**Kick-off: powered hand rehabilitation glove, right hand, size L**

Stroke patients practise opening and closing the hand at home, often with a helper. We need the soft pneumatic glove for this. Our table-top pump unit already exists. Plan for 20,000 gloves a year. This is a low-priced home product, so cost matters a great deal. Processes and suppliers are open.

**Hand**
- Hand length is 180 to 195 mm, digits are 60 to 70 mm round, and the wrist is 150 to 180 mm round.
- The glove must go onto a hand that cannot open by itself. Muscle stiffness is slight.

**Motion**
- All five digits open straight and close under power.
- Fingers close at least 60 degrees at the knuckle and 80 at the middle joint. The thumb closes 45 and 70.
- Joints move at 45 degrees per second at full pump flow.
- Each fingertip carries 50 g, palm down.
- The user can take any digit out of the exercise with the other hand alone.

**Air supply**
- The pump has one socket, tapering from 7.6 to 6 mm over 13 mm.
- It gives +1 bar and -0.6 bar at about 8 litres a minute. Its relief valve opens at 1.4 bar, which every air part must withstand.
- The glove must reach a pump 1.2 m from the cuff.

**Limits**
- Mass is at most 250 g, including the air line.
- No rigid part on the hand stands more than 25 mm off the skin.
- Nothing on the glove is electrical, because it gets damp and is wiped clean.
- Life is 100,000 open-and-close cycles indoors.

## Design

**What a finger asks for**

Opening palm down is the hard case, because vacuum gives only 0.6 bar. A long finger of this glove reaches 103.5 mm from the knuckle. The 50 g at its tip asks 0.05 × 9.81 × 0.1035 = 0.051 N m there. About 20 g of moving glove at half that reach adds 0.01, so the knuckle needs 0.06 N m. The middle joint needs about half of that.

**A thin bellows over each joint**

A bellows on the back of the finger lengthens under pressure. The cloth under it cannot, so the joint closes. Vacuum shortens the bellows and opens the joint.

The alternative is a thick-walled silicone tube. At the same 16.4 mm outside diameter, 3 mm walls leave a 10.4 mm bore, or 85 mm². Vacuum then pulls with 5.1 N. At 10.25 mm above the cloth that is 0.052 N m, which is too little even before the tube's own stiffness.

The thin bellows is 16.4 mm over the crests and 11.2 mm over the roots. Its mean diameter at mid-wall is about 13.2 mm, which gives 137 mm²:

- Closing at 1 bar: 13.7 N × 10.25 mm = 0.14 N m.
- Opening at -0.6 bar: 8.2 N × 10.25 mm = 0.084 N m.

After the wall's own spring I rate opening at 0.067 N m for the knuckles and 0.058 to 0.08 for the other joints. With a finger inside, its weight is added, but the pivot also sinks into the wearer's joint. The lever grows to about 20 mm, and torque and stroke grow with it.

**Short sections, some blown in a bow**

One long moulding per digit would save bonded joints, but a single leak would scrap the whole length. I use 13 short sections held in rigid anchors, so each joint gets its own stroke. The price is 26 bonded cuffs.

Long fingers have three driven joints. Thumb and little finger have two, because another 21 mm anchor and 18 mm section do not fit into the 36 mm beyond their last driven joint.

Closing a middle joint by 90 degrees lengthens the bellows line by 10.25 × 1.57 = 16 mm, over only 24 mm of cloth. I therefore blow these sections already bowed by 60 degrees. They are stretched over the last 30 degrees and compressed over the first 60. This costs about a quarter of the opening force. The thumb's end joint and the little finger's middle joint are bowed by 70 degrees.

The sections are soft PVC, blow-moulded without a core and trimmed to plain cuffs. Four moulds serve all 13. Mean wall is 0.6 mm at the knuckles and 0.5 mm elsewhere.

**Cloth that opens for a clenched hand**

A closed glove would have to be pulled over curled fingers. I use a backing along each digit, with a loop and a fingertip pocket beneath it, and leave the palm open. The slit between loop and pocket lies under the last driven joint, so the cloth does not bunch there.

Apart from the strap's 1.5 mm sleeve, the cloth is 2 mm neoprene with a jersey face that hardly stretches lengthwise. All of it is die-cut flat and sewn. The wrist wrap is about 230 mm across near the cuff, which leaves 50 mm of overlap on a 180 mm wrist for a 28 mm hook patch. A 28 mm strap secures the hand.

**Anchors in four pieces**

A single block with nipples would have to be bonded to the bellows on the cloth, and leaks would show only then. I split the anchor:

- A seat is heat-staked through the cloth to a plate beneath. Two 3 mm pins squeeze the cloth from 2 to 1.5 mm.
- A spool carries the bellows cuffs on 10.5 mm nipples. They are stretched on and solvent-bonded.
- A cap snaps over both.

A whole digit can be leak-tested on the bench and then laid into its seats. All four pieces are injection-moulded ABS. Seats, caps and plates need only plain two-plate tools. Spools need one or two slides, which keep parting lines off the nipples.

At 1.4 bar a section pushes with 137 × 0.14 = 19 N. The tip seat is the tightest place. Each of its two arms takes 9.6 N, 8 mm above the foot, on a section 1.1 by 4.2 mm. That gives about 24 MPa, against a yield of roughly 40 MPa for ABS. But the arms' roots are drawn sharp, and every cycle to 1 bar loads them with 17 MPa. They need a radius, and their fatigue must be worked out with the notch.

**One air line into five**

The pump has one socket, so the air must divide on the glove. A manifold on the wrap would lengthen the cuff by 41 mm and stiffen it across the wrist. It hangs loose behind the cuff instead.

Inside it, an ABS gallery feeds five barbs at 11 mm pitch. At relief pressure its 49 by 6 mm room pushes on the lid with 41 N, so the lid is ultrasonically welded all round. The outer case only covers and locates the gallery, and snaps together.

The hose is bought polyurethane, 7 by 4 mm and about 1.4 m long. Ten short 5 by 3 mm tubes join gallery, valves and digits. There are no cables.

**A valve for one good hand**

A pinch clamp is cheaper, but it must fold a 1 mm tube wall flat, and a tube left shut takes a set. I use a quarter-turn plug cock for each digit. An acetal stem turns in a nitrile sleeve squeezed by 15 %.

The squeeze is about 0.6 MPa on 80 mm², or 48 N. With greased friction near 0.12 at 2.2 mm radius, the knob needs 13 N mm. That is 1.5 N at the rim of a 17.4 mm knob, light enough for the valve to hang on its tubes without being steadied. A shut valve traps air and holds that finger softly.

**Speed from the pump**

The digits hold about 61 cm³ and the hose 18 cm³. Going from -0.6 to +1 bar takes 79 × 1.6 = 126 cm³ of free air, plus roughly 50 for the growing bellows. At 133 cm³/s that is 1.3 s. A 90-degree stroke at 45 degrees per second allows 2 s. Pump flow falls as pressure rises, so this needs a test.

**Sew first, then add the hard parts**

1. Bind the wrap, join the backings and sew on loops and pockets while no stiff piece is in the needle's way.
2. Stake the 18 seats through the cloth.
3. Lay in the tested digits and snap on the caps.
4. Fit tubes and valves. Push the hose and feed tubes onto the gallery in the open, then slide the face and case over them.
5. Fit the plug, then sew on the strap.
6. Test under pressure and vacuum, shutting each valve in turn.

For repair, the manifold's hooks can be pushed back with a fingernail.

**Check against the brief**

- **Hand length:** to be tested on hands.
- **Digit girth:** met at 70 mm. Finger loops and pockets are 19.5 mm deep inside, which gives a girth of 70 mm. At 18 mm deep they would measure 67 mm, and a 70 mm finger would have to stretch them by 4 %. The price is a looser seat on a 60 mm finger. The thumb loop measures 80 mm, which leaves 10 to 20 mm of slack. Its hold on a 60 mm thumb is to be tested; if it slips, loop and pocket must be cut smaller.
- **Wrist:** met at 180 mm, with 50 mm of overlap. Missed at 150 mm, where the overlap grows to 80 mm and the wing's end reaches the thumb's valve. Before release, this wing must be cut shorter to clear the valve, with its hook patch moved in, and the wing on the thumb's side made longer by as much, so that a 180 mm wrist keeps its 50 mm. Still to be worked out are the outlines of both wings, and a place for the patch that clears the binding and lands wholly on the other wing at 180 mm. The model doesn't have these wing changes yet.
- **Going onto a clenched hand:** the palm is open; to be tested with helpers.
- **Opening straight and closing:** laid out from straight to 70 and 90 degrees on the fingers, and to 50 and 80 on the thumb. To be tested on a hand, where the stroke is longer.
- **50 g per fingertip:** to be tested with a finger inside. For the glove alone, on the cloth's own pivot, the knuckle has 0.067 N m against the 0.06 needed. The wearer's muscle stiffness is in neither figure, and must be measured and added.
- **Speed:** to be tested.
- **Taking out one digit:** not yet shown. By calculation the knob needs only about 1.5 N. The closest knobs leave only 0.4 mm between them, when the little finger's is shut, so the grip is to be tested. If fingertips can't turn them, the valves must be set further apart.
- **Pump socket:** met; the plug has the given taper, 7.6 to 6 mm over 13 mm.
- **1.4 bar:** to be tested, above all at the tip seats and the thinnest bellows wall.
- **Reach:** met, about 1.4 m of hose for the 1.2 m asked.
- **Mass:** estimated at 200 to 220 g, of which the hose is 43 g; to be weighed.
- **Height:** met by the anchors, at about 20 mm of the 25 mm allowed. The valve knobs are highest, at about 21 mm above the wrap's underside as laid out. They hang on their tubes, so their height in use is to be tested.
- **No electrical parts:** met; the glove has no wire, board or sensor.
- **Damp and wiping:** nothing in it rusts. A cleaner must still be chosen and tested on the cloth, the PVC and the loaded ABS.
- **100,000 cycles:** to be tested. Blow moulding may thin the wall to half its mean, and that is where I expect fatigue, besides the tip seats' arms.
- **Volume and cost:** the processes suit 20,000 a year; not costed. Tools, pieces and sewing must be priced before release.

Besides the points above, one open point and one trade-off remain. Nothing guides a bellows between its anchors, so against a stiff finger it may arch above about half a bar and lose force. What is left must be measured; if it doesn't close the joint, the bellows needs a guide, which isn't in the model yet. All open digits also share one line, so they move together, and one can be slowed only roughly, by leaving its valve part open.

design.py (build123d, millimetres) builds the pieces and their assembly, and ends with product, the parts list, where each made piece names the folder of its shop programs. Its other words: bodies: what moves as one, the first standing still; joins: how the copies of a body hold; joints: a tree, each at 0 in the pose drawn; stops: copies that meet at the end of a range; order: each copy with the way it comes from, and how far; show: about six seconds of the product at work; slings: cloth or cord fast to two bodies; yearly: how many are made in a year; spec: the ratings, loads, sizes and flows of such a product; drives: what moves each axis; tools: tool points with their payload. Part 1 of 2:

FILE: design.py
"""Pneumatic hand rehabilitation glove, right hand, size L, with its manifold and hose."""
from collections import namedtuple
from functools import cache
from math import acos, atan2, copysign, cos, hypot, pi, radians, sin, sqrt, tan

from build123d import *

# ---------------------------------------------------------------- cloth
# Cloth is only cut and sewn; the folds that are rolled into it are how it lies
# A fold's line runs through x, y of the pattern; the side toward heading turns down by angle, on radius (in the middle of the cloth).
Fold = namedtuple("Fold", "x y heading angle radius")

# The glove's pattern: x from the knuckle seam to the cuff, y toward the little finger, z out of the back of the hand.
HAND = Pos(-39.5, 40.5, 50.5) * Rot(0, 0, 1) * Rot(0, 10, 0) * Rot(3, 0, 0)
CLOTH_T = 2  # neoprene, whose cut edges are butted and sewn over, with no allowance
WRAP_FOLDS = (Fold(0, -60, 290, 23, 15), Fold(0, 96, 80, 15, 25))  # the two wings
WRAP_EDGE = ((0, -66), (10, -76), (19, -86), (28, -101), (40, -113), (56, -118), (72, -112), (85, -100), (92, -83), (94, -59),
             (93, -18), (96, 19), (100, 61), (104, 90), (106, 117), (101, 133), (89, 134), (71, 118), (53, 95), (30, 86), (0, 85))
BINDING_W, BINDING_T, BINDING_STITCH_AT, BINDING_STEPS = 7, 0.6, 5, 122

# An edge's place along the digit, from the anchor over it: at the seam, at the side and at the palm.
Edging = namedtuple("Edging", "seam side palm")
# A loop and its pocket, measured over their cloth: the loop's back and front edge, and the pocket's mouth. The slit between
# them lies under the last joint. Inside, a finger has 20 x 19.5 and a girth of 70, the thumb 24 x 21 and 80
Stall = namedtuple("Stall", "width depth back front mouth")
FINGER = Stall(24, 21.5, Edging(-10, -10, -8), Edging(13, 11, 6), Edging(-17, -17, -15))
THUMB = Stall(28, 23, Edging(-3, -3, 1), Edging(18, 18, 13), Edging(-16, -16, -9))
NOSE_AT, NOSE_CURL = 1, 120  # the backing's end curls down from here and closes the pocket

STRAP_W, STRAP_T, STRAP_FROM, STRAP_TO, STRAP_END_R = 28, 2, -90, 148, 12
STRAP_ROOT = (40, -61, 147)  # where its first tab is sewn on the wing, and its heading there
STRAP_FOLDS = (Fold(-12, 0, 190, 173, 6), Fold(-42, 0, 145, -150, 3), Fold(90, 0, 0, 3, 100))
SLEEVE_L, SLEEVE_W, SLEEVE_T, SLEEVE_R, SLEEVE_SEAM_Y = 65, 32, 1.5, 2.25, 3
PATCH_L, PATCH_W, PATCH_T, PATCH_R = 28, 18, 1, 3  # hook tape
STRAP_TABS, WING_PATCH = (-70, 115), (87, 110)  # the first tab is sewn on the wing, the second has hook tape
BOX_STITCH_L, BOX_STITCH_W = 25, 15
THREAD_D, STITCH, BINDING_STITCH, ZIGZAG_W, EDGE_STITCH_AT = 0.6, 3, 4.5, 3, 1.5

# ---------------------------------------------------------------- digits
# Four sections of bellows serve the thirteen joints, and every joint is square to its digit. gap: the cloth from cap to cap;
# hinge: the joint's place in the gap; angle, radius: the cloth's bend at rest; leads: the lengths over which a bent section
# keeps the line of either anchor; opening: see the drives, N m.
Section = namedtuple("Section", "gap hinge convolutions wall opening angle radius leads", defaults=(0, 0, None))
KNUCKLE = Section(36, 33.5, 12, 0.6, 0.067)
FINGERTIP = Section(18, 4.5, 8, 0.5, 0.08)
CURLED = Section(24, 20, 10, 0.5, 0.058, 60, 7, (7, 17))
LONG_CURLED = Section(32, 13, 12, 0.5, 0.06, 70, 14, (14, 16))
# A long finger has links of 43.5, 29.5 and 30.5 to its pocket's end, 103.5 in all; thumb and little finger have 36.5 and 36. The
# pockets of index, ring and little finger end 4, 8 and 35 behind the middle one, as the fingertips of a size L hand
# base, heading: the base anchor in the pattern, and the way the digit runs from it; seam: where the digit's backing meets
# the wrap; spans: each joint's section, and its range from the straight digit.
Digit = namedtuple("Digit", "base heading stall seam valve spans")
Span = namedtuple("Span", "section travel")
MCP, PIP, DIP = (-10, 70), (0, 90), (0, 70)
LONG_FINGER = {"MCP": Span(KNUCKLE, MCP), "PIP": Span(CURLED, PIP), "DIP": Span(FINGERTIP, DIP)}
DIGITS = {
    "Thumb": Digit((39, -32), 203, THUMB, (-66, -29.5), (77, -20, 13), {"MCP": Span(KNUCKLE, (-10, 50)), "IP": Span(LONG_CURLED, (0, 80))}),
    "Index": Digit((38, -11), 178, FINGER, (-29.5, 3.5), (79, -1, 14), LONG_FINGER),
    "Middle": Digit((34, 11.5), 175, FINGER, (3.5, 28), (86, 21, 4), LONG_FINGER),
    "Ring": Digit((43, 49), 179, FINGER, (28, 61), (86, 41, -13), LONG_FINGER),
    "Little": Digit((38, 67), 172, FINGER, (61, 85), (84, 60, -15), {"MCP": Span(KNUCKLE, MCP), "PIP": Span(LONG_CURLED, PIP)}),
}
WEB_EDGE = ((-28, -29), (-27, -42))  # the web between index and thumb, in the pattern
INDEX_FLARE = 26  # so far past its knuckle anchor the index backing has narrowed to a finger's width
THUMB_LOBES = ((0, 22), (7, 24), (11, 21), (16, 16), (23, 15.5), (31, 19), (38, 18.5))  # its outer edge, from its knuckle anchor

# ---------------------------------------------------------------- actuators
ANCHOR_L, TIP_L, ANCHOR_W, ANCHOR_H, ANCHOR_R, CAP_WALL = 21, 13, 16, 17, 1.2, 1.1
DRAFT = 0.6
LEAN = tan(radians(DRAFT))
GRIP = 1.5  # seat and rivet plate squeeze the cloth to this
AXIS_H = 9.5  # the bellows' axis over the seat's underside
LEVER = AXIS_H + GRIP / 2

CREST_D, ROOT_D = 16.4, 11.2
CREST_INNER_R, ROOT_R, CUFF_L = 0.3, 0.2, 4.8

# In each anchor lies a spool: an inlet at the base, a coupler between two sections, a plug at the tip. A cuff, as wide as the roots,
# is stretched by 3 to 5 % over its nipple. Cuffs and tube are solvent-bonded to the spools, as in medical tubing sets
NIPPLE_D, NIPPLE_L, SPOOL_WALL, FLANGE_D, WAIST_D, WAIST_BORE = 10.5, 4.7, 1, 12.4, 9, 6
FLANGE_AT = CUFF_L + 0.1 + SPOOL_WALL  # from the cap's end to the waist
WAIST_L, TIP_WAIST_L = ANCHOR_L - 2 * FLANGE_AT, 4.6
TIP_X = FLANGE_AT + (TIP_WAIST_L - TIP_L) / 2
SOCKET_L, SOCKET_PLAY, FIN_T = 7, 0.05, 1
SOCKET_FLOOR, PLUG_FLOOR = SOCKET_L - WAIST_L / 2 - SPOOL_WALL, 0.3 - TIP_WAIST_L / 2

# The seat's two arms flank the spool's waist, and their heads catch flush in the cap's windows, each beside an open slot.
WINDOW_FROM, WINDOW_TO = 3.8, 6.7
ARM_Y, ARM_T, ARM_PLAY, BARB_Y, LEDGE_Y, LEDGE_Z = 4.7, 1.1, 0.2, 6.6, 6.1, 15.3
NOTCH_D = FLANGE_D + 0.2
FOOT_T, FOOT_GAP, EAR_PLAY, EAR_R, CRADLE_T, CRADLE_W = 1.5, 1, 0.05, 0.5, 1.2, 7
PIN_D, PIN_HOLE_D, STAKE_D, STAKE_H, STAKE_R = 3, 3.2, 5.4, 1.5, 0.7
PINS, TIP_PINS = ((-6, 0), (6, 0)), ((-3.2, -3), (-3.2, 3))
PLATE_L, PLATE_W, PLATE_T, TIP_PLATE_L, TIP_PLATE_W = 19, 9, 1.2, 7, 11

# ---------------------------------------------------------------- air lines
# A line and the barb that it is pushed over: stock tube 5 x 3 and hose 7 x 4. The barb's nose is 0.4 under the bore, and leads in.
Air = namedtuple("Air", "d bore shank crest nose length passage")
TUBE, HOSE = Air(5, 3, 3.5, 3.8, 2.6, 7, 1.6), Air(7, 4, 4.7, 5, 3.6, 10, 2.6)
SWELL, EASE = 0.8, 1.2  # EASE draws out the tangents at the barbs, so that no bend is tighter than three diameters
# The hose's bight behind the manifold
HOSE_WAY = ((181, 82, 8), (225, 62, 3.9), (248, 15, 3.6), (238, -42, 3.6), (198, -75, 3.6), (146, -84, 3.6), (93, -87, 3.6),
            (35, -81, 3.6), (-24, -70, 3.6), (-71, -74, 3.6), (-98, -101, 3.6), (-102, -137, 3.6), (-79, -173, 3.6), (-39, -187, 3.6),
            (5, -176, 3.8), (48, -141, 5.5), (89, -89, 11), (134, -29, 15), (161, 30, 17), (166, 98, 15), (143, 177, 8), (97, 228, 4.3),
            (34, 238, 3.8))
PLUG_AT, PLUG_HEADING = (-36, 221), 17
GRIP_D, GRIP_L, GRIP_GROOVES, GRIP_GROOVE_W, GRIP_GROOVE_DEPTH = 11, 9, (2, 4.5), 1.2, 0.7
NOSE_D, NOSE_TIP_D, NOSE_L, NOSE_BORE = 7.6, 6, 13, 4  # a taper for the socket of its own pump unit
PLUG_STEP = 2  # where its two bores meet

BARREL_D, BARREL_BORE, BARREL_TOP, BARREL_BOTTOM, BARREL_MOUTH_D = 12, 8.4, 4.6, -7.9, 9.2
WELL_D, FLOOR_T, FLOOR_HOLE_D = 7, 1.5, 3.5  # the well under the seal leaves the rubber room to bulge
NECK_D, COLLAR_D, COLLAR_FROM, COLLAR_TO = 5, 8, 7.6, 9
STOP_TOP, LUG_W = 6, 3
VALVE_H = 11  # the valve's ports over the middle of the cloth
KNOB_D, KNOB_T, KNOB_GAP, KNOB_CORNER_R = 17.4, 2.7, 0.2, 1.5
KNOB_GROOVE_L, KNOB_GROOVE_W, KNOB_GROOVE_DEPTH, KNOB_GROOVE_PITCH = 8, 1.8, 0.7, 3.6
STEM_D, STEM_HOLE_D, JOURNAL_D, JOURNAL_WALL = 4.4, 1.6, BARREL_MOUTH_D - 0.3, 1.1
# The seal, of 50 Shore A, is drawn free. Barrel and stem squeeze its wall by 15 %; on the stem, in silicone grease,
# that is 0.6 MPa on 80 mm2 and 13 N mm at the knob, which turns the body on its tubes by about a degree
SEAL_D, SEAL_BORE, SEAL_L, SEAL_HOLE_D, KEY_W, KEY_SPAN = 8.7, 4, 6, 2, 2, 10
# The knob's tail is slit into two prongs, 0.9 thick and 4.8 long. Its round head is flatted to pass the floor's hole: each prong
# bends in by 0.42 of the 0.7 that the slit allows, at 2.5 % strain, and then catches by 0.35
TAIL_D, TAIL_SLIT_W, HEAD_D, HEAD_W, HEAD_L, HEAD_LAND, HEAD_TIP_D = 3.2, 1.4, 4.2, 2, 1.2, 0.2, 3

MANIFOLD_L, MANIFOLD_W, MANIFOLD_H, MANIFOLD_R, MANIFOLD_END_R = 41, 61, 16, 5.5, 2.5
MANIFOLD = Pos(119, 74.5, 14) * Rot(0, 0, 3) * Rot(14, 0, 0)
MANIFOLD_WALL, PORT_PITCH = 1.6, 11
GALLERY_X, GALLERY_L, GALLERY_W, GALLERY_H, GALLERY_WALL = -7, 7, 52, 9, 1.5
RIDGE_H, RIDGE_W, RIDGE_TIP = 0.3, 0.6, 0.1  # the energy director of the gallery's weld, of 80 degrees
LID_W, LID_H, LID_T, TONGUE_L = 56.8, 11.8, 1.5, 1.5
RIB_T, RIB_Y, RIB_H, FIT_GAP = 1, 1.5 * PORT_PITCH, 3, 0.2
HOOK_Y, HOOK_W, HOOK_T, HOOK_ARM, HOOK_NOSE, HOOK_BARB = 10, 10, 1.2, 8.5, 2.5, 0.8


# ================================================================ how the cloth lies
def fold_length(fold):
    return radians(abs(fold.angle)) * fold.radius


def into(fold, x, y):
    """How far a point of the pattern lies past the start of a fold."""
    return (x - fold.x) * cos(radians(fold.heading)) + (y - fold.y) * sin(radians(fold.heading)) + fold_length(fold) / 2


def swing(fold, part=1):
    """The move of the cloth that lies past this part of a fold."""
    line, length, r = Location((fold.x, fold.y), fold.heading), fold_length(fold), copysign(fold.radius, fold.angle)
    return line * Pos(-length / 2, 0, -r) * Rot(0, fold.angle * part, 0) * Pos(length * (0.5 - part), 0, r) * line.inverse()


def on_cloth(folds, x, y):
    """Where a point of the pattern comes to lie."""
    place = Location()
    for fold in folds:
        if into(fold, x, y) > 0:
            place *= swing(fold, min(1, into(fold, x, y) / fold_length(fold)))
    return place * Pos(x, y)


def ruling(fold, part):
    """The plane across the flat pattern at this part of a fold."""
    way = Vector(1, 0).rotate(Axis.Z, fold.heading)
    return Plane(Vector(fold.x, fold.y) + way * fold_length(fold) * (part - 0.5), z_dir=way)


def cloth_section(pattern, thick, folds, plane):
    across = plane.z_dir.cross(Vector(0, 0, 1))
    chord = pattern.face().intersect(Edge.make_line(plane.origin - across * 500, plane.origin + across * 500)).edges()[0]
    a, b = sorted((chord @ 0, chord @ 1), key=across.dot)
    return Wire.make_polygon([(on_cloth(folds, p.X, p.Y) * Pos(0, 0, z * thick / 2)).position for p, z in ((a, -1), (b, -1), (b, 1), (a, 1))])


def draped(pattern, thick, folds):
    """A flat pattern laid in its folds: the flat fields are extruded, the folds lofted."""
    fields, solids = pattern.faces(), []
    for fold in folds:
        fields = [f for field in fields for side in (Keep.TOP, Keep.BOTTOM) for f in cut(field, ruling(fold, side is Keep.TOP), side)]
        corners = {round(into(fold, v.X, v.Y) / fold_length(fold), 6) for v in pattern.face().outer_wire().vertices()}
        parts = sorted({0, 1} | {part for part in corners if 0.03 < part < 0.97})
        for start, end in zip(parts, parts[1:]):
            steps = 4 + round(abs(fold.angle) * (end - start) / 15)
            solids.append(Solid.make_loft([cloth_section(pattern, thick, folds, ruling(fold, start + (end - start) * k / steps)) for k in range(steps + 1)]))
    for field in fields:
        x, y, _ = field.center()
        solids.append(Solid.extrude(field, (0, 0, thick)).moved(on_cloth(folds, x, y) * Pos(-x, -y, -thick / 2)))
    return solids


def cut(face, plane, side):
    kept = face.split(plane, side)
    return [f for shape in (kept if isinstance(kept, list) else [kept]) if shape for f in shape.faces()]


def joint_names(digit):
    return list(DIGITS[digit].spans)


def span_folds(section):
    """The fold of a span, from the anchor behind it."""
    return [Fold(ANCHOR_L / 2 + section.hinge, 0, 0, section.angle, section.radius)] if section.angle else []


def span_length(digit, joint):
    return DIGITS[digit].spans[joint].section.gap + (ANCHOR_L + (TIP_L if joint == joint_names(digit)[-1] else ANCHOR_L)) / 2


def in_digit(digit, x, y):
    """A point of the glove's pattern, along and across a digit."""
    p = (Vector(x, y) - Vector(DIGITS[digit].base)).rotate(Axis.Z, -DIGITS[digit].heading)
    return p.X, p.Y


def station(digit, k):
    """The middle of the cloth under anchor k, with x toward the tip."""
    if k == 0:
        return HAND * Location(DIGITS[digit].base, DIGITS[digit].heading)
    joint = joint_names(digit)[k - 1]
    return station(digit, k - 1) * on_cloth(span_folds(DIGITS[digit].spans[joint].section), span_length(digit, joint), 0)


def anchor(digit, k, side=1):
    """The cloth's face at anchor k: side 1 under the seat, -1 over the rivet plate."""
    return station(digit, k) * Pos(0, 0, side * GRIP / 2)


def pivot(section):
    """The point about which a span unfolds flat, with y along the axis."""
    half = radians(section.angle) / 2
    return Pos(ANCHOR_L / 2 + section.hinge, 0, section.radius * (half / tan(half) - 1) if half else 0)


def valve(digit):
    x, y, heading = DIGITS[digit].valve
    return HAND * Pos(x, y, VALVE_H) * Rot(0, 0, heading)


def way(place, x=1, y=0, z=0):
    return (place * Pos(x, y, z)).position - place.position


# ================================================================ cloth pieces
@cache
def wrap_edge():
    return Edge.make_spline([Vector(p) for p in WRAP_EDGE])


def wrap_holes():
    places = [Location(d.base, d.heading) * Pos(*pin) for d in DIGITS.values() for pin in PINS]
    return [(p.position.X, p.position.Y) for p in places]


def wrap_pattern():
    with BuildSketch() as pattern:
        with BuildLine():
            add(wrap_edge())
            Line(WRAP_EDGE[-1], WRAP_EDGE[0])
        make_face()
        with Locations(wrap_holes()):
            Circle(PIN_D / 2, mode=Mode.SUBTRACT)
    return pattern.sketch


def make_wrist_wrap():
    with BuildPart() as wrap:
        add(draped(wrap_pattern(), CLOTH_T, WRAP_FOLDS))
    return wrap.part


def along_edge(t):
    """A place on the wrap's edge, with x along the edge and y inward."""
    p, tangent = wrap_edge() @ t, wrap_edge() % t
    return on_cloth(WRAP_FOLDS, p.X, p.Y) * Plane((0, 0, 0), x_dir=tangent).location


def make_binding():
    inner, outer = CLOTH_T / 2, CLOTH_T / 2 + BINDING_T
    with BuildSketch(Plane.YZ) as section:
        with BuildLine():
            Polyline((0, outer), (BINDING_W, outer), (BINDING_W, inner), (0, inner), (0, -inner), (BINDING_W, -inner), (BINDING_W, -outer), (0, -outer))
            ThreePointArc((0, -outer), (-2 * BINDING_T, 0), (0, outer))
        make_face()
    with BuildPart() as binding:
        loft([section.sketch.moved(along_edge(k / BINDING_STEPS)) for k in range(1, BINDING_STEPS)])
    return binding.part


def side_leg(stall):
    """The straight side of a loop or pocket, from the backing down to its round."""
    return stall.depth - stall.width / 2


def nose_fold(stall, tip):
    radius = side_leg(stall) + CLOTH_T / 2
    return Fold(tip + NOSE_AT + radians(NOSE_CURL) * radius / 2, 0, 0, NOSE_CURL, radius)


def nose_end(stall, tip):
    """Where the backing ends in its pattern, at the pocket's palm side."""
    curl, lean = nose_fold(stall, tip), radians(NOSE_CURL - 90)
    return curl.x + fold_length(curl) / 2 + (stall.width / 2 - curl.radius * sin(lean)) / cos(lean)


def backing_folds(digit, joint):
    nose = [nose_fold(DIGITS[digit].stall, span_length(digit, joint))] if joint == joint_names(digit)[-1] else []
    return span_folds(DIGITS[digit].spans[joint].section) + nose


def index_flare():
    """The index backing's edge, from the web to the finger's side, about its knuckle anchor."""
    x, y = in_digit("Index", *WEB_EDGE[0])
    return Edge.make_tangent_arc((INDEX_FLARE, FINGER.width / 2), (-1, 0), (x - span_length("Index", "MCP"), y))


def backing_pattern(digit, joint):
    """One span of the orange backing, from anchor to anchor."""
    k, half, end = joint_names(digit).index(joint), DIGITS[digit].stall.width / 2, span_length(digit, joint)
    tip = joint == joint_names(digit)[-1]
    with BuildSketch() as pattern:
        with BuildLine():
            if k == 0:
                near, far = (in_digit(digit, 0, y) for y in DIGITS[digit].seam)
                web = {"Index": [in_digit(digit, *p) for p in WEB_EDGE], "Thumb": [(end, THUMB_LOBES[0][1])]}.get(digit, [])
                Polyline(near, far, (end, -half), (end, half), *web, close=True)
            elif tip:
                nose = nose_end(DIGITS[digit].stall, end)
                if digit == "Thumb":
                    Spline(*THUMB_LOBES, (end, half))
                    Polyline(THUMB_LOBES[0], (0, -half), (nose - half, -half))
                    Line((end, half), (nose - half, half))
                else:
                    Polyline((nose - half, half), (0, half), (0, -half), (nose - half, -half))
                ThreePointArc((nose - half, -half), (nose, 0), (nose - half, half))
            elif digit == "Index":
                add(index_flare())
                Polyline(index_flare() @ 1, (0, half), (0, -half), (end, -half), (end, half), index_flare() @ 0)
            else:
                Polyline((0, half), (0, -half), (end, -half), (end, half), close=True)
        make_face()
        with Locations([(end + x, y) for x, y in (TIP_PINS if tip else PINS[:1])] + [PINS[1]] * (k > 0)):
            Circle(PIN_D / 2, mode=Mode.SUBTRACT)
    return pattern.sketch


def make_backing(digit, joint):
    with BuildPart() as backing:
        add(draped(backing_pattern(digit, joint), CLOTH_T, backing_folds(digit, joint)))
    return backing.part


def band_folds(stall):
    return [Fold(0, 0, 90, 180, (stall.width - CLOTH_T) / 2)]


def under_anchor(stall):
    """Where a loop or pocket hangs, from the middle of the backing."""
    r = band_folds(stall)[0].radius
    return Plane((0, r, -side_leg(stall) - CLOTH_T / 2), x_dir=(1, 0, 0), z_dir=(0, 1, 0)).location * Pos(0, pi * r / 2)


def band_edge(stall, edging):
    """From seam to seam round the palm side. It falls back at the palm, so that the joint can bend."""
    side = fold_length(band_folds(stall)[0]) / 2
    seam = side + side_leg(stall)
    with BuildLine() as edge:
        for hand in (-1, 1):
            Line((edging.seam, hand * seam), (edging.side, hand * side))
        Spline((edging.side, -side), (edging.palm, 0), (edging.side, side))
    return edge.line, seam


def loop_pattern(stall):
    """The band of a pocket behind its slit."""
    (back, seam), (front, _) = band_edge(stall, stall.back), band_edge(stall, stall.front)
    with BuildSketch() as pattern:
        with BuildLine():
            add([back, front])
            for y in (-seam, seam):
                Line((stall.back.seam, y), (stall.front.seam, y))
        make_face()
    return pattern.sketch


def pocket_pattern(stall):
    """Cut flat; its front edge is sewn to the backing's curled end."""
    mouth, seam = band_edge(stall, stall.mouth)
    r, leg, lean = band_folds(stall)[0].radius, side_leg(stall), radians(NOSE_CURL - 90)
    reach = lambda down: sqrt(leg ** 2 - down ** 2) if down < leg * sin(lean) else leg / cos(lean) - down * tan(lean)
    with BuildSketch() as pattern:
        with BuildLine():
            add(mouth)
            Spline([(NOSE_AT + reach(r * cos(a)), r * a) for a in map(radians, range(-90, 91, 15))])
            for hand in (-1, 1):
                Line((stall.mouth.seam, hand * seam), (NOSE_AT, hand * seam))
                TangentArc((NOSE_AT, hand * seam), (NOSE_AT + leg, hand * (seam - leg)), tangent=(1, 0))
        make_face()
    return pattern.sketch


def make_loop(stall):
    with BuildPart() as loop:
        add(draped(loop_pattern(stall), CLOTH_T, band_folds(stall)))
    return loop.part


def make_pocket(stall):
    with BuildPart() as pocket:
        add(draped(pocket_pattern(stall), CLOTH_T, band_folds(stall)))
    return pocket.part


STRAP = (HAND * on_cloth(WRAP_FOLDS, *STRAP_ROOT[:2]) * Pos(0, 0, (CLOTH_T + STRAP_T) / 2) * Rot(0, 0, STRAP_ROOT[2])
         * on_cloth(STRAP_FOLDS, STRAP_TABS[0], 0).inverse())


def strap_pattern():
    with BuildSketch() as pattern:
        with Locations(((STRAP_FROM + STRAP_TO) / 2, 0)):
            RectangleRounded(STRAP_TO - STRAP_FROM, STRAP_W, STRAP_END_R)
    return pattern.sketch


def make_strap():
    with BuildPart() as strap:
        add(draped(strap_pattern(), STRAP_T, STRAP_FOLDS))
    return strap.part


SLEEVE_FLAT = SLEEVE_W - 2 * SLEEVE_R - SLEEVE_T
SLEEVE_FOLDS = tuple(Fold(0, side * (SLEEVE_FLAT + pi * SLEEVE_R) / 2, side * 90, -180, SLEEVE_R) for side in (1, -1))


def sleeve_pattern():
    with BuildSketch() as pattern:
        with Locations((SLEEVE_L / 2, -SLEEVE_SEAM_Y)):
            Rectangle(SLEEVE_L, 2 * (SLEEVE_FLAT + pi * SLEEVE_R) - THREAD_D)
    return pattern.sketch


def make_strap_sleeve():
    with BuildPart() as sleeve:
        add(draped(sleeve_pattern(), SLEEVE_T, SLEEVE_FOLDS))
    return sleeve.part


def patch_pattern():
    with BuildSketch() as pattern:
        RectangleRounded(PATCH_L, PATCH_W, PATCH_R)
    return pattern.sketch


def make_hook_patch():
    with BuildPart() as patch:
        extrude(patch_pattern(), PATCH_T / 2, both=True)
    return patch.part


def thread(places, width):
    """A seam's thread through places on the cloth."""
    with BuildSketch(Plane.YZ) as section:
        Polygon((-width / 2, 0), (width / 2, 0), (0, THREAD_D / 2), align=None)
    with BuildPart() as seam:
        loft([section.sketch.moved(place) for place in places], ruled=True)
    return seam.part


def zigzag(place, length):
    count = round(2 * length / STITCH)
    return thread([place(length * k / count) * Pos(0, (-1) ** k * ZIGZAG_W / 2) for k in range(count + 1)], 3 * THREAD_D)


def running(place, length, stitch=STITCH):
    count = round(2 * length / stitch)
    return thread([place(k / count) * Pos(0, 0, -(k % 2) * THREAD_D * 0.6) for k in range(1, count)], THREAD_D)


def make_knuckle_seam():
    start, end = WRAP_EDGE[0][1] + BINDING_W + 2, WRAP_EDGE[-1][1] - BINDING_W - 2
    return zigzag(lambda s: on_cloth(WRAP_FOLDS, 0, start + s) * Pos(0, 0, CLOTH_T / 2 - THREAD_D / 4) * Rot(0, 0, 90), end - start)


def make_binding_seam():
    return running(lambda t: along_edge(0.02 + 0.96 * t) * Pos(0, BINDING_STITCH_AT, CLOTH_T / 2 + BINDING_T), wrap_edge().length, BINDING_STITCH)


def top_stitch(line, folds, inset=0):
    """A running stitch on the backing, beside a line of its pattern."""
    def place(t):
        tangent = line % t
        p = line @ t + tangent.cross(Vector(0, 0, inset))
        return on_cloth(folds, p.X, p.Y) * Plane((0, 0, CLOTH_T / 2), x_dir=tangent).location

    return running(place, line.length)


def make_edge_seam():
    """The top stitch along the index backing, from the web to the loop."""
    web = Edge.make_line(Vector(in_digit("Index", *WEB_EDGE[1])) - Vector(span_length("Index", "MCP"), 0), index_flare() @ 1)
    side = Edge.make_line(index_flare() @ 0, (span_length("Index", "PIP"), FINGER.width / 2))
    return top_stitch(Wire([web, index_flare().reversed(), side]), backing_folds("Index", "PIP"), EDGE_STITCH_AT)


def make_pocket_seam(stall):
    """The stitch that holds a pocket to the backing, from its mouth round the fingertip and back, about the tip anchor."""
    r, centre = stall.width / 2 - EDGE_STITCH_AT, nose_end(stall, 0) - stall.width / 2
    with BuildLine() as seam:
        Line((stall.mouth.seam, r), (centre, r))
        ThreePointArc((centre, r), (centre + r, 0), (centre, -r))
        Line((centre, -r), (stall.mouth.seam, -r))
    return top_stitch(seam.wire(), [nose_fold(stall, 0)])


def make_sleeve_seam():
    return zigzag(lambda s: Pos(1 + s, 0), SLEEVE_L - 2)


def make_box_stitch():
    with BuildSketch() as box:
        RectangleRounded(BOX_STITCH_L, BOX_STITCH_W, PATCH_R)
    line = box.face().outer_wire()
    return running(lambda t: Plane(line @ t, x_dir=line % t).location, line.length)


# ================================================================ bellows
@cache
def bellows_line(section):
    """The place of a section, from the anchor behind it, and its centre line there: along z, with its bow toward x."""
    a = Pos(ANCHOR_L / 2, 0, LEVER)
    b = on_cloth(span_folds(section), ANCHOR_L / 2 + section.gap, 0) * Pos(0, 0, LEVER)
    chord = b.position - a.position
    plane = Plane(a.position, x_dir=chord.cross(Vector(0, 1, 0)), z_dir=chord)
    leads = [a.position + way(a, section.leads[0]), b.position - way(b, section.leads[1])] if section.angle else []
    return plane.location, Edge.make_bezier(*(plane.to_local_coords(p) for p in (a.position, *leads, b.position)))


def bellows_plane(section, k, shift=0):
    """Square to the centre line, k convolutions along it."""
    line, t = bellows_line(section)[1], k / section.convolutions
    return Plane(line @ t, x_dir=(0, 1, 0), z_dir=line % t).offset(shift)


def bellows_rounds(section, inside):
    """The rounds of the wall's outside or inside, root and crest in turn, each as five rings: convolution, shift along the line, radius."""
    count, depth = section.convolutions, section.wall * inside
    crest = CREST_INNER_R + section.wall
    rise, run = (CREST_D - ROOT_D) / 2 - crest - ROOT_R, bellows_line(section)[1].length / count / 2
    flank = atan2(rise, run) + pi / 2 - acos((crest + ROOT_R) / hypot(rise, run))

    def round_at(k, d, r, start, end):
        return [(k, (depth - r) * sin(a), d / 2 - r + (r - depth) * cos(a)) for a in (start + (end - start) * n / 4 for n in range(5))]

    rounds = [round_at(0, ROOT_D, -ROOT_R, 0, flank)]
    for k in range(1, count + 1):
        rounds += [round_at(k - 0.5, CREST_D, crest, flank, -flank), round_at(k, ROOT_D, -ROOT_R, -flank, flank * (k < count))]
    return rounds


def bellows_body(section, inside=False, cuff=CUFF_L):
    """All that lies within the wall's outside, or its inside, from the end of one cuff to the end of the other."""
    rounds, r = bellows_rounds(section, inside), ROOT_D / 2 - section.wall * inside
    if not section.angle:
        arcs = [[(radius, k * section.gap / section.convolutions + shift) for k, shift, radius in rings[::2]] for rings in rounds]
        with BuildPart() as body:
            with BuildSketch(Plane.XZ):
                with BuildLine():
                    for arc in arcs:
                        ThreePointArc(*arc)
                    for arc, after in zip(arcs, arcs[1:]):
                        Line(arc[-1], after[0])
                    Polyline(arcs[-1][-1], (r, section.gap + cuff), (0, section.gap + cuff), (0, -cuff), (r, -cuff), arcs[0][0])
                make_face()
            revolve(axis=Axis.Z)
        return body.part
    wires = [[Wire.make_circle(radius, bellows_plane(section, k, shift)) for k, shift, radius in rings]
             for rings in ([(0, -cuff, r)], *rounds, [(section.convolutions, cuff, r)])]
    flanks = [Face.make_surface_from_curves(a[-1].edge(), b[0].edge()) for a, b in zip(wires, wires[1:])]
    return Solid(Shell([*flanks, *(Shell.make_loft(rings).face() for rings in wires[1:-1]), Face(wires[0][0]), Face(wires[-1][0])]))


def make_bellows(section):
    """One blow-moulded section, with a cuff at each end. Pressure lengthens it over the cloth, which cannot follow, and the joint bends."""
    with BuildPart() as bellows:
        add(bellows_body(section))
        add(bellows_body(section, inside=True, cuff=CUFF_L + 1), mode=Mode.SUBTRACT)
    return bellows.part


# ================================================================ anchors
def barb_outline(air, root=0):
    """The outside of a hose barb along x, from its root to its tip."""
    ridge, tip = root + 0.45 * air.length, root + air.length
    return [(root, air.shank / 2 + (ridge - root) * LEAN), (ridge - 0.3, air.shank / 2), (ridge, air.crest / 2),
            (tip - (air.shank - air.nose), air.shank / 2), (tip, air.nose / 2)]


def barb(air, sunk=0.5):
    outline = barb_outline(air)
    with BuildPart() as shape:
        with BuildSketch():
            Polygon((-sunk, 0), (-sunk, outline[0][1] + sunk * LEAN), *outline[1:], (air.length, 0), align=None)
        revolve(axis=Axis.X)
    return shape.part


def passage(air, wall):
    """The way through a barb and the wall behind it, widest at the barb's tip."""
    with BuildPart() as shape:
        with BuildSketch(Plane.YZ.offset(air.length)):
            Circle(air.passage / 2)
        extrude(amount=-air.length - wall, taper=DRAFT)
    return shape.part


def cap_block(length):
    with BuildPart() as block:
        with BuildSketch():
            RectangleRounded(length, ANCHOR_W, ANCHOR_R)
        extrude(amount=ANCHOR_H, taper=DRAFT)
        fillet(block.faces().sort_by(Axis.Z)[-1].edges(), 0.8)
    return block.part


def cap_windows(waist, x):
    """The two windows, down to the ledges."""
    with BuildPart() as windows:
        with BuildSketch(Plane.XY.offset(ANCHOR_H)):
            with Locations((x, 0)), GridLocations(0, WINDOW_FROM + WINDOW_TO, 1, 2):
                Rectangle(waist - ARM_PLAY, WINDOW_TO - WINDOW_FROM)
        extrude(amount=LEDGE_Z - ANCHOR_H, taper=DRAFT)
    return windows.part


def cap(length, waist, x, notches):
    ceiling, wall = ANCHOR_H - CAP_WALL, (ANCHOR_W - CAP_WALL) / 2
    with BuildPart() as part:
        add(cap_block(length))
        with BuildSketch():
            RectangleRounded(length - 2 * CAP_WALL, ANCHOR_W - 2 * CAP_WALL, 0.4)
        extrude(amount=ceiling, taper=DRAFT, mode=Mode.SUBTRACT)
        for side in notches:
            with BuildSketch(Plane.YZ.offset(side * length / 2)):
                Polygon((-NOTCH_D / 2 - 0.2, 0), (NOTCH_D / 2 + 0.2, 0), (NOTCH_D / 2, AXIS_H), (-NOTCH_D / 2, AXIS_H), align=None)
                with Locations((0, AXIS_H)):
                    Circle(NOTCH_D / 2)
            extrude(amount=-side * (CAP_WALL + 0.5), mode=Mode.SUBTRACT)
        # Under each window a ramp bends the seat's arm in, until its head catches on the ledge.
        with BuildSketch(Plane.YZ.offset(x)):
            Polygon((wall, LEDGE_Z - 4), (wall, ceiling), (LEDGE_Y, ceiling), (LEDGE_Y, LEDGE_Z - 0.8), align=None)
            mirror(about=Plane.YZ)
        extrude(amount=waist / 2 - 2 * ARM_PLAY, both=True)
        add(cap_windows(waist, x), mode=Mode.SUBTRACT)
    return part.part


def make_anchor_cap():
    return cap(ANCHOR_L, WAIST_L, 0, (-1, 1))


def make_tip_cap():
    return cap(TIP_L, TIP_WAIST_L, TIP_X, (-1,))


def arm_block(waist, x):
    with BuildPart() as block:
        with BuildSketch(), Locations((x, 0)):
            Rectangle(waist - 2 * ARM_PLAY, ANCHOR_W)
        extrude(amount=ANCHOR_H, taper=DRAFT)
    return block.part


def seat(length, foot, waist, x, pins):
    """An open saddle, so that the rivets are headed from above. The spool's flanges bear on the ends of its arms,
    and the four ears of its foot back the cap's skirt."""
    inner, catch = lambda z: ARM_Y + z * LEAN, LEDGE_Z + 0.1
    with BuildPart() as part:
        add(arm_block(waist, x))
        with BuildSketch(Plane.YZ):
            Polygon((ARM_Y, 0), (ARM_Y + ARM_T, 0), (inner(catch) + ARM_T, catch), (BARB_Y, catch), (BARB_Y, ANCHOR_H - 0.4), (BARB_Y - 0.3, ANCHOR_H),
                    (inner(ANCHOR_H), ANCHOR_H), align=None)
            mirror(about=Plane.YZ)
        extrude(amount=ANCHOR_L, both=True, mode=Mode.INTERSECT)
        with BuildSketch():
            RectangleRounded(length - 2 * (CAP_WALL + ARM_PLAY), ANCHOR_W - 2 * (CAP_WALL + EAR_PLAY), EAR_R)
            with Locations((x, 0)):
                Rectangle(waist, ANCHOR_W, mode=Mode.SUBTRACT)
            with Locations((sum(foot) / 2, 0)):
                RectangleRounded(foot[1] - foot[0], 2 * (ARM_Y + ARM_T), EAR_R)
        extrude(amount=FOOT_T)
        with BuildSketch(Plane.XY.offset(FOOT_T)), Locations((x, 0)):
            Rectangle(CRADLE_T, CRADLE_W)
        extrude(amount=AXIS_H - WAIST_D / 4 - FOOT_T, taper=DRAFT)
        with Locations((x, 0, AXIS_H)):
            Cylinder(WAIST_D / 2 + 0.05, 2 * CRADLE_T, rotation=(0, 90, 0), mode=Mode.SUBTRACT)
            Box(2 * CRADLE_T, FIN_T + ARM_PLAY, FLANGE_D, mode=Mode.SUBTRACT)
        with BuildSketch(), Locations(*pins):
            Circle(PIN_HOLE_D / 2)
        extrude(amount=FOOT_T, mode=Mode.SUBTRACT)
    return part.part


def make_seat():
    """For base and middle anchors alike."""
    return seat(ANCHOR_L, (FOOT_GAP - ANCHOR_L / 2, ANCHOR_L / 2 - FOOT_GAP), WAIST_L, 0, PINS)


def make_tip_seat():
    return seat(TIP_L, (ARM_PLAY - TIP_L / 2, TIP_L / 2 - CAP_WALL - ARM_PLAY), TIP_WAIST_L, TIP_X, TIP_PINS)


def spool_outline(waist):
    """From the waist over the flange and the nipple, and back along the bore to the flange."""
    root, mouth, r = waist / 2 + SPOOL_WALL, waist / 2 + SPOOL_WALL + NIPPLE_L, NIPPLE_D / 2
    return [(waist / 2 - 0.05, WAIST_D / 2), (waist / 2, FLANGE_D / 2), (root, FLANGE_D / 2), (root, r + NIPPLE_L * LEAN), (mouth - 0.7, r), (mouth, r - 0.4),
            (mouth, r - SPOOL_WALL), (root, r - SPOOL_WALL - NIPPLE_L * LEAN), (root, WAIST_BORE / 2)]


def backward(points):
    return [(-x, r) for x, r in reversed(points)]


def spool(outline, waist):
    """The fin under its waist drops into the cradle's slot, so that no section is fitted twisted."""
    with BuildPart() as part:
        with BuildSketch():
            Polygon(*outline, align=None)
        revolve(axis=Axis.X)
        with BuildSketch(Plane.XY.offset(0.2 - WAIST_D / 2)):
            Rectangle(waist + SPOOL_WALL, FIN_T)
        extrude(amount=(WAIST_D - FLANGE_D) / 2)
    return part.part


def make_coupler():
    return spool([*spool_outline(WAIST_L), (0, WAIST_BORE / 2 - WAIST_L * LEAN), *backward(spool_outline(WAIST_L))], WAIST_L)


def make_inlet():
    mouth, socket, web = SOCKET_FLOOR - SOCKET_L, (TUBE.d + SOCKET_PLAY) / 2, SOCKET_FLOOR + SPOOL_WALL
    bore = [(web, WAIST_BORE / 2 - 0.05), (web, TUBE.bore / 2), (SOCKET_FLOOR, TUBE.bore / 2), (SOCKET_FLOOR, socket),
            (mouth + 0.5, socket + SOCKET_L * LEAN), (mouth, socket + 0.5)]
    return spool([*spool_outline(WAIST_L), *bore, *backward(spool_outline(WAIST_L)[:3])], WAIST_L)


def make_tip_plug():
    floor = [(PLUG_FLOOR, WAIST_BORE / 2 - 0.06), (PLUG_FLOOR, 0), (-TIP_WAIST_L / 2 - SPOOL_WALL, 0)]
    return spool([*spool_outline(TIP_WAIST_L), *floor, *backward(spool_outline(TIP_WAIST_L)[:3])], TIP_WAIST_L)


def rivet(plate, pins, headed):
    """A plate under the cloth. Its two pins pass the cloth and the seat's foot, and are headed hot; as moulded they stand 1.65 diameters proud."""
    upright = (Align.CENTER, Align.CENTER, Align.MIN)
    with BuildPart() as head:
        Cylinder(STAKE_D / 2, STAKE_H, align=upright)
        fillet(head.edges().group_by(Axis.Z)[-1], STAKE_R)
    length = GRIP + FOOT_T + (0 if headed else head.part.volume / (pi * (PIN_D - 0.1) ** 2 / 4))
    with BuildPart() as part:
        extrude(plate, -PLATE_T)
        fillet(part.faces().sort_by(Axis.Z)[0].edges(), 0.7)
        with Locations(*pins):
            Cone(PIN_D / 2, PIN_D / 2 - length * LEAN, length, align=upright)
        if headed:
            with Locations([(x, y, GRIP + FOOT_T) for x, y in pins]):
                add(head.part)
        else:
            chamfer(part.edges().group_by(Axis.Z)[-1], 0.3)
    return part.part


def make_rivet_plate(headed=True):
    with BuildSketch() as plate:
        SlotOverall(PLATE_L, PLATE_W)
    return rivet(plate.sketch, PINS, headed)


def make_tip_rivet(headed=True):
    with BuildSketch() as plate, Locations(((TIP_PLATE_L - TIP_L) / 2, 0)):
        RectangleRounded(TIP_PLATE_L, TIP_PLATE_W, 2)
    return rivet(plate.sketch, TIP_PINS, headed)


# ================================================================ valves
def valve_bore():
    """From the mouth: a lead-in, the seal's seat with two keyways, its ledge, the well, and the hole for the knob's tail."""
    wall, end, floor = lambda z: (BARREL_BORE / 2 + z * LEAN, z), SEAL_L / 2, BARREL_BOTTOM + FLOOR_T
    with BuildPart() as bore:
        with BuildSketch(Plane.XZ):
            Polygon((0, BARREL_BOTTOM), (FLOOR_HOLE_D / 2, BARREL_BOTTOM), (FLOOR_HOLE_D / 2, floor - 0.6), (HEAD_D / 2 + 0.1, floor), (WELL_D / 2 - 0.05, floor),
                    (WELL_D / 2, -end), wall(-end), wall(end - 0.2), (BARREL_MOUTH_D / 2, end + 0.4), (BARREL_MOUTH_D / 2 + 0.03, STOP_TOP), (0, STOP_TOP), align=None)
        revolve(axis=Axis.Z)
        with BuildSketch(Plane.XY.offset(-end)):
            Rectangle(KEY_W, KEY_SPAN)
        extrude(amount=STOP_TOP + end, taper=-DRAFT)
    return bore.part


def make_valve_body():
    with BuildPart() as body:
        for reach in (STOP_TOP, BARREL_BOTTOM):
            with BuildSketch():
                Circle(BARREL_D / 2)
            extrude(amount=reach, taper=1)
        # The rim is cut down where the knob's two lugs swing; the two teeth that are left stop them at open and at shut.
        with BuildSketch(Plane.XY.offset(BARREL_TOP)):
            with PolarLocations(0, 2), Locations((-LUG_W / 2, -LUG_W / 2)):
                Rectangle(BARREL_D, BARREL_D, align=Align.MIN)
        extrude(amount=STOP_TOP - BARREL_TOP, mode=Mode.SUBTRACT)
        with BuildSketch():
            Polygon((0, 0), (0, NECK_D / 2), (COLLAR_FROM, NECK_D / 2), (COLLAR_FROM + 0.1, COLLAR_D / 2), (COLLAR_TO - 0.1, COLLAR_D / 2),
                    *barb_outline(TUBE, COLLAR_TO), (COLLAR_TO + TUBE.length, 0), align=None)
            mirror(about=Plane.YZ)
        revolve(axis=Axis.X)
        add(valve_bore(), mode=Mode.SUBTRACT)
        with PolarLocations(COLLAR_TO, 2):
            add(passage(TUBE, COLLAR_TO), mode=Mode.SUBTRACT)
    return body.part


def make_valve_knob():
    """Open with its corner toward the manifold and the little finger; a quarter turn clockwise shuts it."""
    under, lugs, head, end = STOP_TOP + KNOB_GAP, BARREL_TOP + KNOB_GAP, BARREL_BOTTOM - KNOB_GAP, -SEAL_L / 2
    stem, skirt = lambda z: (STEM_D / 2 + z * LEAN, z), SEAL_L / 2 + 0.6
    with BuildPart() as knob:
        with BuildSketch(Plane.XY.offset(under)) as drop:
            Circle(KNOB_D / 2)
            Rectangle(KNOB_D / 2, KNOB_D / 2, align=Align.MIN)
            fillet(drop.vertices().sort_by_distance((KNOB_D, KNOB_D, 0))[0], KNOB_CORNER_R)
        extrude(amount=KNOB_T)
        fillet(knob.faces().sort_by(Axis.Z)[-1].edges(), 1)
        with BuildSketch(Plane.XY.offset(under + KNOB_T)):
            with GridLocations(KNOB_GROOVE_PITCH, 0, 3, 1):
                SlotOverall(KNOB_GROOVE_L, KNOB_GROOVE_W, rotation=90)
        extrude(amount=-KNOB_GROOVE_DEPTH, taper=25, mode=Mode.SUBTRACT)
        # A skirt runs in the barrel's mouth and keeps the seal down; two lugs on it meet the stops.
        with BuildSketch(Plane.XY.offset(under)):
            Rectangle(LUG_W - 0.04, BARREL_D)
            Circle(JOURNAL_D / 2 - JOURNAL_WALL, mode=Mode.SUBTRACT)
        extrude(amount=lugs - under)
        with BuildSketch(Plane.XY.offset(under)):
            Circle(JOURNAL_D / 2)
            Circle(JOURNAL_D / 2 - JOURNAL_WALL, mode=Mode.SUBTRACT)
        extrude(amount=skirt - under)
        with BuildSketch(Plane.XZ):
            Polygon((0, under), stem(under), stem(end), (TAIL_D / 2, end - 0.6), (TAIL_D / 2, head), (HEAD_D / 2, head),
                    (HEAD_D / 2, head - HEAD_LAND), (HEAD_TIP_D / 2, head - HEAD_L), (0, head - HEAD_L), align=None)
        revolve(axis=Axis.Z)
        # The slit tail snaps under the barrel's floor; its head is round and narrower than the stem, and passes the seal unhurt.
        with BuildSketch(Plane.XY.offset(head)):
            with GridLocations(HEAD_W + HEAD_D, 0, 2, 1):
                Rectangle(HEAD_D, 2 * HEAD_D)
        extrude(amount=-HEAD_L, mode=Mode.SUBTRACT)
        with BuildSketch(Plane.YZ), Locations((0, end - 0.3)):
            SlotOverall(-2 * head, TAIL_SLIT_W, rotation=90, align=(Align.MAX, Align.CENTER))
        extrude(amount=STEM_D, both=True, mode=Mode.SUBTRACT)
        Cylinder(STEM_HOLE_D / 2, 2 * STEM_D, rotation=(0, 90, 0), mode=Mode.SUBTRACT)
    return knob.part


def make_valve_seal():
    """Stands still, keyed in the barrel, with a land of 2 mm round each port. The knob's stem turns in it."""
    with BuildPart() as seal:
        Cylinder(SEAL_D / 2, SEAL_L)
        Cylinder(SEAL_BORE / 2, SEAL_L, mode=Mode.SUBTRACT)
        chamfer(seal.edges().filter_by(GeomType.CIRCLE), 0.2)
        with BuildSketch():
            Rectangle(KEY_W, KEY_SPAN - 0.2)
            Circle(WELL_D / 2, mode=Mode.SUBTRACT)
        extrude(amount=SEAL_L / 2, both=True)
        Cylinder(SEAL_HOLE_D / 2, SEAL_D, rotation=(0, 90, 0), mode=Mode.SUBTRACT)
    return seal.part


# ================================================================ manifold
PORTS_Y = {digit: (k - 2) * PORT_PITCH for k, digit in enumerate(DIGITS)}
MOUTH_X, LID_X = -MANIFOLD_L / 2, GALLERY_X + GALLERY_L
HOOK_X, HOOKS_Y = MOUTH_X + MANIFOLD_WALL + HOOK_ARM, (-HOOK_Y, HOOK_Y)


def case_block(inset=0):
    with BuildPart() as block:
        with BuildSketch(Plane.YZ.offset(MOUTH_X)):
            RectangleRounded(MANIFOLD_W - 2 * inset, MANIFOLD_H - 2 * inset, MANIFOLD_R - inset)
        extrude(amount=MANIFOLD_L - inset, taper=DRAFT)
        fillet(block.faces().sort_by(Axis.X)[-1].edges(), MANIFOLD_END_R - inset)
    return block.part


def case_windows():
    """Under the case, for the face's hooks; a fingernail pushes them back."""
    with BuildPart() as windows:
        with BuildSketch(Plane.XY.offset(-MANIFOLD_H / 2)):
            with Locations([(HOOK_X + HOOK_NOSE / 2, y) for y in HOOKS_Y]):
                Rectangle(HOOK_NOSE + 2 * FIT_GAP, HOOK_W + 3 * FIT_GAP)
        extrude(amount=MANIFOLD_WALL + 0.5)
    return windows.part


def make_manifold_case():
    back, inner = MANIFOLD_L / 2 - MANIFOLD_WALL / 2, MANIFOLD_H / 2 - MANIFOLD_WALL
    with BuildPart() as case:
        add(case_block())
        add(case_block(MANIFOLD_WALL), mode=Mode.SUBTRACT)
        # Four ribs seat the gallery's lid.
        with BuildSketch(Plane.YZ.offset(LID_X + LID_T)):
            with GridLocations(2 * RIB_Y, 2 * inner - RIB_H, 2, 2):
                Rectangle(RIB_T, RIB_H)
        extrude(amount=back - LID_X - LID_T, taper=-DRAFT)
        with BuildSketch(Plane.YZ.offset(MANIFOLD_L / 2)):
            Circle(HOSE.d / 2 + 0.3)
        extrude(amount=-MANIFOLD_WALL, mode=Mode.SUBTRACT)
        add(case_windows(), mode=Mode.SUBTRACT)
    return case.part


def make_manifold_face():
    """Snaps into the case's mouth with two hooks; its two posts hold the gallery on the ribs."""
    inset = MANIFOLD_WALL + FIT_GAP
    rim, back = MANIFOLD_H / 2 - inset, MOUTH_X + MANIFOLD_WALL
    heel = -rim - HOOK_ARM * LEAN
    with BuildPart() as face:
        with BuildSketch(Plane.YZ.offset(MOUTH_X)):
            RectangleRounded(MANIFOLD_W - 2 * inset, 2 * rim, MANIFOLD_R - inset)
            with Locations([(y, 0) for y in PORTS_Y.values()]):
                Circle(TUBE.d / 2 + 0.3, mode=Mode.SUBTRACT)
        extrude(amount=MANIFOLD_WALL)
        with BuildSketch(Plane.YZ.offset(GALLERY_X)):
            with GridLocations(2 * RIB_Y, 0, 2, 1):
                Rectangle(RIB_T, 2 * rim - 0.3)
        extrude(amount=back - GALLERY_X, taper=-DRAFT)
        for y in HOOKS_Y:
            with BuildSketch(Plane.XZ.offset(-y)):
                Polygon((back, -rim), (HOOK_X, heel), (HOOK_X, heel - HOOK_BARB), (HOOK_X + 0.5, heel - HOOK_BARB + 0.02), (HOOK_X + HOOK_NOSE, heel + 0.2),
                        (HOOK_X + HOOK_NOSE, heel + HOOK_T - 0.03), (back, HOOK_T - rim), align=None)
            extrude(amount=HOOK_W / 2, both=True)
    return face.part


def make_gallery():
    """As moulded, with a ridge round its rim. The ultrasonic weld melts this into the lid, until the lid lies on the rim;
    the gap round the lid's tongue takes the flash."""
    with BuildPart() as gallery:
        with BuildSketch(Plane.YZ.offset(LID_X)):
            RectangleRounded(GALLERY_W, GALLERY_H, 3)
        extrude(amount=-GALLERY_L)
        fillet(gallery.faces().sort_by(Axis.X)[0].edges(), 1.8)
        with BuildSketch(Plane.YZ.offset(LID_X)):
            RectangleRounded(GALLERY_W - 2 * GALLERY_WALL, GALLERY_H - 2 * GALLERY_WALL, 3 - GALLERY_WALL)
        extrude(amount=GALLERY_WALL - GALLERY_L, taper=DRAFT, mode=Mode.SUBTRACT)
        with BuildSketch(Plane.YZ.offset(LID_X), mode=Mode.PRIVATE) as seam:
            RectangleRounded(GALLERY_W - GALLERY_WALL, GALLERY_H - GALLERY_WALL, 3 - GALLERY_WALL / 2)
        with BuildSketch(Plane.XZ), Locations((LID_X, (GALLERY_H - GALLERY_WALL) / 2)):
            Polygon((0, -RIDGE_W / 2), (RIDGE_H, -RIDGE_TIP / 2), (RIDGE_H, RIDGE_TIP / 2), (0, RIDGE_W / 2), align=None)
        sweep(path=seam.sketch.wire())
        with Locations([Pos(GALLERY_X, y) * Rot(0, 0, 180) for y in PORTS_Y.values()]):
            add(barb(TUBE))
            add(passage(TUBE, 2 * GALLERY_WALL), mode=Mode.SUBTRACT)
    return gallery.part

def make_gallery_lid():
    tongue_w, tongue_h = GALLERY_W - 2 * (GALLERY_WALL + FIT_GAP), GALLERY_H - 2 * (GALLERY_WALL + FIT_GAP)
    with BuildPart() as lid:
        with BuildSketch(Plane.YZ.offset(LID_X)):
            RectangleRounded(LID_W, LID_H, MANIFOLD_R - MANIFOLD_WALL)
        extrude(amount=LID_T)
        with BuildSketch(Plane.YZ.offset(LID_X)):
            RectangleRounded(tongue_w, tongue_h, 1.5)
            RectangleRounded(tongue_w - 2, tongue_h - 2, 0.5, mode=Mode.SUBTRACT)
        extrude(amount=-TONGUE_L)
        with Locations((LID_X + LID_T, 0)):
            add(barb(HOSE))
            add(passage(HOSE, 2 * LID_T), mode=Mode.SUBTRACT)
    return lid.part


# ================================================================ tubes, hose and plug
PLUG = Pos(*PLUG_AT, GRIP_D / 2) * Rot(0, 0, PLUG_HEADING)


def make_plug():
    grooves = [p for x in GRIP_GROOVES for p in ((-x - GRIP_GROOVE_W / 2, GRIP_D / 2), (-x - GRIP_GROOVE_W / 4, GRIP_D / 2 - GRIP_GROOVE_DEPTH),
                                                 (-x + GRIP_GROOVE_W / 4, GRIP_D / 2 - GRIP_GROOVE_DEPTH), (-x + GRIP_GROOVE_W / 2, GRIP_D / 2))]
    tip = -GRIP_L - NOSE_L
    with BuildPart() as plug:
        with BuildSketch():
            Polygon((tip, NOSE_BORE / 2), (tip, NOSE_TIP_D / 2 - 0.3), (tip + 0.5, NOSE_TIP_D / 2), (-GRIP_L - 0.1, NOSE_D / 2), (-GRIP_L + 0.1, GRIP_D / 2),
                    *sorted(grooves), (-0.2, GRIP_D / 2), *barb_outline(HOSE), (HOSE.length, HOSE.passage / 2), (-PLUG_STEP, HOSE.passage / 2 - 0.11),
                    (-PLUG_STEP, NOSE_BORE / 2 - 0.2), align=None)
        revolve(axis=Axis.X)
    return plug.part


def air_line(air, start, end, straights=(0, 0), through=(), socket=False):
    """A soft tube between two barbs, each given by its root with x along it. It swells over a barb; it may end in a socket instead."""
    swollen, grip = air.length + 1, air.shank / 2 - 0.1
    a, b = (place * Pos(swollen + straight, 0) for place, straight in zip((start, end), straights))
    path = Edge.make_spline([a.position, *map(Vector, through), b.position], [way(a, EASE), way(b, -EASE)], scale=False)
    count = max(8, round(path.length / (2 * air.d)))
    planes = [Plane(path @ (k / count), x_dir=(path % (k / count)).cross(Vector(0, 0, 1)), z_dir=path % (k / count)) for k in range(count + 1)]
    outer, inner = ([Wire.make_circle(d / 2, plane) for plane in planes] for d in (air.d, air.bore))
    with BuildPart() as line:
        add(Solid(Shell([Shell.make_loft(outer).face(), Shell.make_loft(inner).face(), Face(outer[0], inner[:1]), Face(outer[-1], inner[-1:])])))
        for place, straight in zip((start, end), straights):
            plain = [(swollen + straight, air.d / 2), (swollen + straight, air.bore / 2)] if straight else []
            inside, outside = (air.bore / 2, air.d / 2) if socket and place is end else (grip, (air.d + SWELL) / 2)
            with BuildSketch(Plane(place)):
                Polygon((0.1, inside), (0.1, outside), (0.6 * air.length, outside), (swollen, air.d / 2), *plain,
                        (swollen, air.bore / 2), (air.length, inside), align=None)
            revolve(axis=Axis(place.position, way(place)))
    return line.part


def make_finger_tube(digit):
    """From the valve to the base anchor, about the valve."""
    floor = valve(digit).inverse() * anchor(digit, 0) * Pos(SOCKET_FLOOR, 0, AXIS_H) * Rot(0, 0, 180)
    return air_line(TUBE, Rot(0, 0, 180) * Pos(COLLAR_TO, 0), floor, socket=True)


def make_feed_tube(digit):
    """From the valve to the gallery, about the valve."""
    port = valve(digit).inverse() * MANIFOLD * Pos(GALLERY_X, PORTS_Y[digit]) * Rot(0, 0, 180)
    return air_line(TUBE, Pos(COLLAR_TO, 0), port, (0, GALLERY_X - MOUTH_X - TUBE.length - 3))


def make_hose():
    return air_line(HOSE, MANIFOLD * Pos(LID_X + LID_T, 0), PLUG, (MANIFOLD_L / 2 - LID_X - LID_T - HOSE.length - 1, 0), HOSE_WAY)


# ================================================================ assembly
BASES = [(digit, 0) for digit in DIGITS]
MIDDLES = [(digit, k) for digit in DIGITS for k in range(1, len(joint_names(digit)))]
TIPS = [(digit, len(joint_names(digit))) for digit in DIGITS]
OTHER_FINGERS = TIPS[2:]
ON_AXIS, ON_TIP_AXIS = Pos(0, 0, AXIS_H), Pos(TIP_X, 0, AXIS_H) * Rot(0, 0, 180)
bellows_piece = cache(make_bellows)


def bellows(digit, joint):
    section = DIGITS[digit].spans[joint].section
    return station(digit, joint_names(digit).index(joint)) * bellows_line(section)[0] * bellows_piece(section)


def backing(digit, joint):
    return station(digit, joint_names(digit).index(joint)) * make_backing(digit, joint)


if __name__ == "__main__":
    anchor_cap, tip_cap, rivet_plate, tip_rivet = make_anchor_cap(), make_tip_cap(), make_rivet_plate(), make_tip_rivet()
    anchor_seat, tip_seat, inlet, coupler, tip_plug = make_seat(), make_tip_seat(), make_inlet(), make_coupler(), make_tip_plug()
    loop, pocket, hook_patch, box_stitch = make_loop(FINGER), make_pocket(FINGER), make_hook_patch(), make_box_stitch()
    pocket_seam = make_pocket_seam(FINGER)
    valve_body, valve_knob, valve_seal = make_valve_body(), make_valve_knob(), make_valve_seal()
    strap_tabs = [STRAP * on_cloth(STRAP_FOLDS, x, 0) for x in STRAP_TABS]
    assembly = Compound(children=[
        HAND * make_wrist_wrap(),  # Wrist wrap-1
        HAND * make_binding(),  # Binding-1
        HAND * make_binding_seam(),  # Binding seam-1
        HAND * make_knuckle_seam(),  # Knuckle seam-1
        backing("Thumb", "MCP"),  # Thumb MCP backing-1
        backing("Thumb", "IP"),  # Thumb IP backing-1
        backing("Index", "MCP"),  # Index MCP backing-1
        backing("Index", "PIP"),  # Index PIP backing-1
        backing("Index", "DIP"),  # Index DIP backing-1
        backing("Middle", "MCP"),  # Middle MCP backing-1
        backing("Middle", "PIP"),  # Middle PIP backing-1
        backing("Middle", "DIP"),  # Middle DIP backing-1
        backing("Ring", "MCP"),  # Ring MCP backing-1
        backing("Ring", "PIP"),  # Ring PIP backing-1
        backing("Ring", "DIP"),  # Ring DIP backing-1
        backing("Little", "MCP"),  # Little MCP backing-1
        backing("Little", "PIP"),  # Little PIP backing-1
        station("Index", 1) * make_edge_seam(),  # Edge seam-1
        station("Thumb", 1) * under_anchor(THUMB) * make_loop(THUMB),  # Thumb loop-1
        station("Thumb", 2) * under_anchor(THUMB) * make_pocket(THUMB),  # Thumb pocket-1
        station("Index", 2) * under_anchor(FINGER) * loop,  # Index loop-1
        station("Index", 3) * under_anchor(FINGER) * pocket,  # Index pocket-1
        *[station(digit, k - 1) * under_anchor(FINGER) * loop for digit, k in OTHER_FINGERS],  # Finger loop
        *[station(digit, k) * under_anchor(FINGER) * pocket for digit, k in OTHER_FINGERS],  # Finger pocket
        station("Thumb", 2) * make_pocket_seam(THUMB),  # Thumb seam-1
        *[station(digit, k) * pocket_seam for digit, k in TIPS[1:]],  # Pocket seam
        STRAP * make_strap(),  # Strap-1
        STRAP * Pos(0, 0, -SLEEVE_R) * make_strap_sleeve(),  # Strap sleeve-1
        STRAP * Pos(0, SLEEVE_SEAM_Y, SLEEVE_R + SLEEVE_T / 2) * make_sleeve_seam(),  # Sleeve seam-1
        *[tab * Pos(0, 0, STRAP_T / 2) * box_stitch for tab in strap_tabs],  # Box stitch
        strap_tabs[1] * Pos(0, 0, -(STRAP_T + PATCH_T) / 2) * hook_patch,  # Hook patch-1
        HAND * on_cloth(WRAP_FOLDS, *WING_PATCH) * Pos(0, 0, -(CLOTH_T + PATCH_T) / 2) * Rot(0, 0, 90) * hook_patch,  # Hook patch-2
        bellows("Thumb", "MCP"),  # Thumb MCP bellows-1
        bellows("Thumb", "IP"),  # Thumb IP bellows-1
        bellows("Index", "MCP"),  # Index MCP bellows-1
        bellows("Index", "PIP"),  # Index PIP bellows-1
        bellows("Index", "DIP"),  # Index DIP bellows-1
        bellows("Middle", "MCP"),  # Middle MCP bellows-1
        bellows("Middle", "PIP"),  # Middle PIP bellows-1
        bellows("Middle", "DIP"),  # Middle DIP bellows-1
        bellows("Ring", "MCP"),  # Ring MCP bellows-1
        bellows("Ring", "PIP"),  # Ring PIP bellows-1
        bellows("Ring", "DIP"),  # Ring DIP bellows-1
        bellows("Little", "MCP"),  # Little MCP bellows-1
        bellows("Little", "PIP"),  # Little PIP bellows-1
        *[anchor(*at) * ON_AXIS * inlet for at in BASES],  # Inlet
        *[anchor(*at) * ON_AXIS * coupler for at in MIDDLES],  # Coupler
        *[anchor(*at) * ON_TIP_AXIS * tip_plug for at in TIPS],  # Tip plug
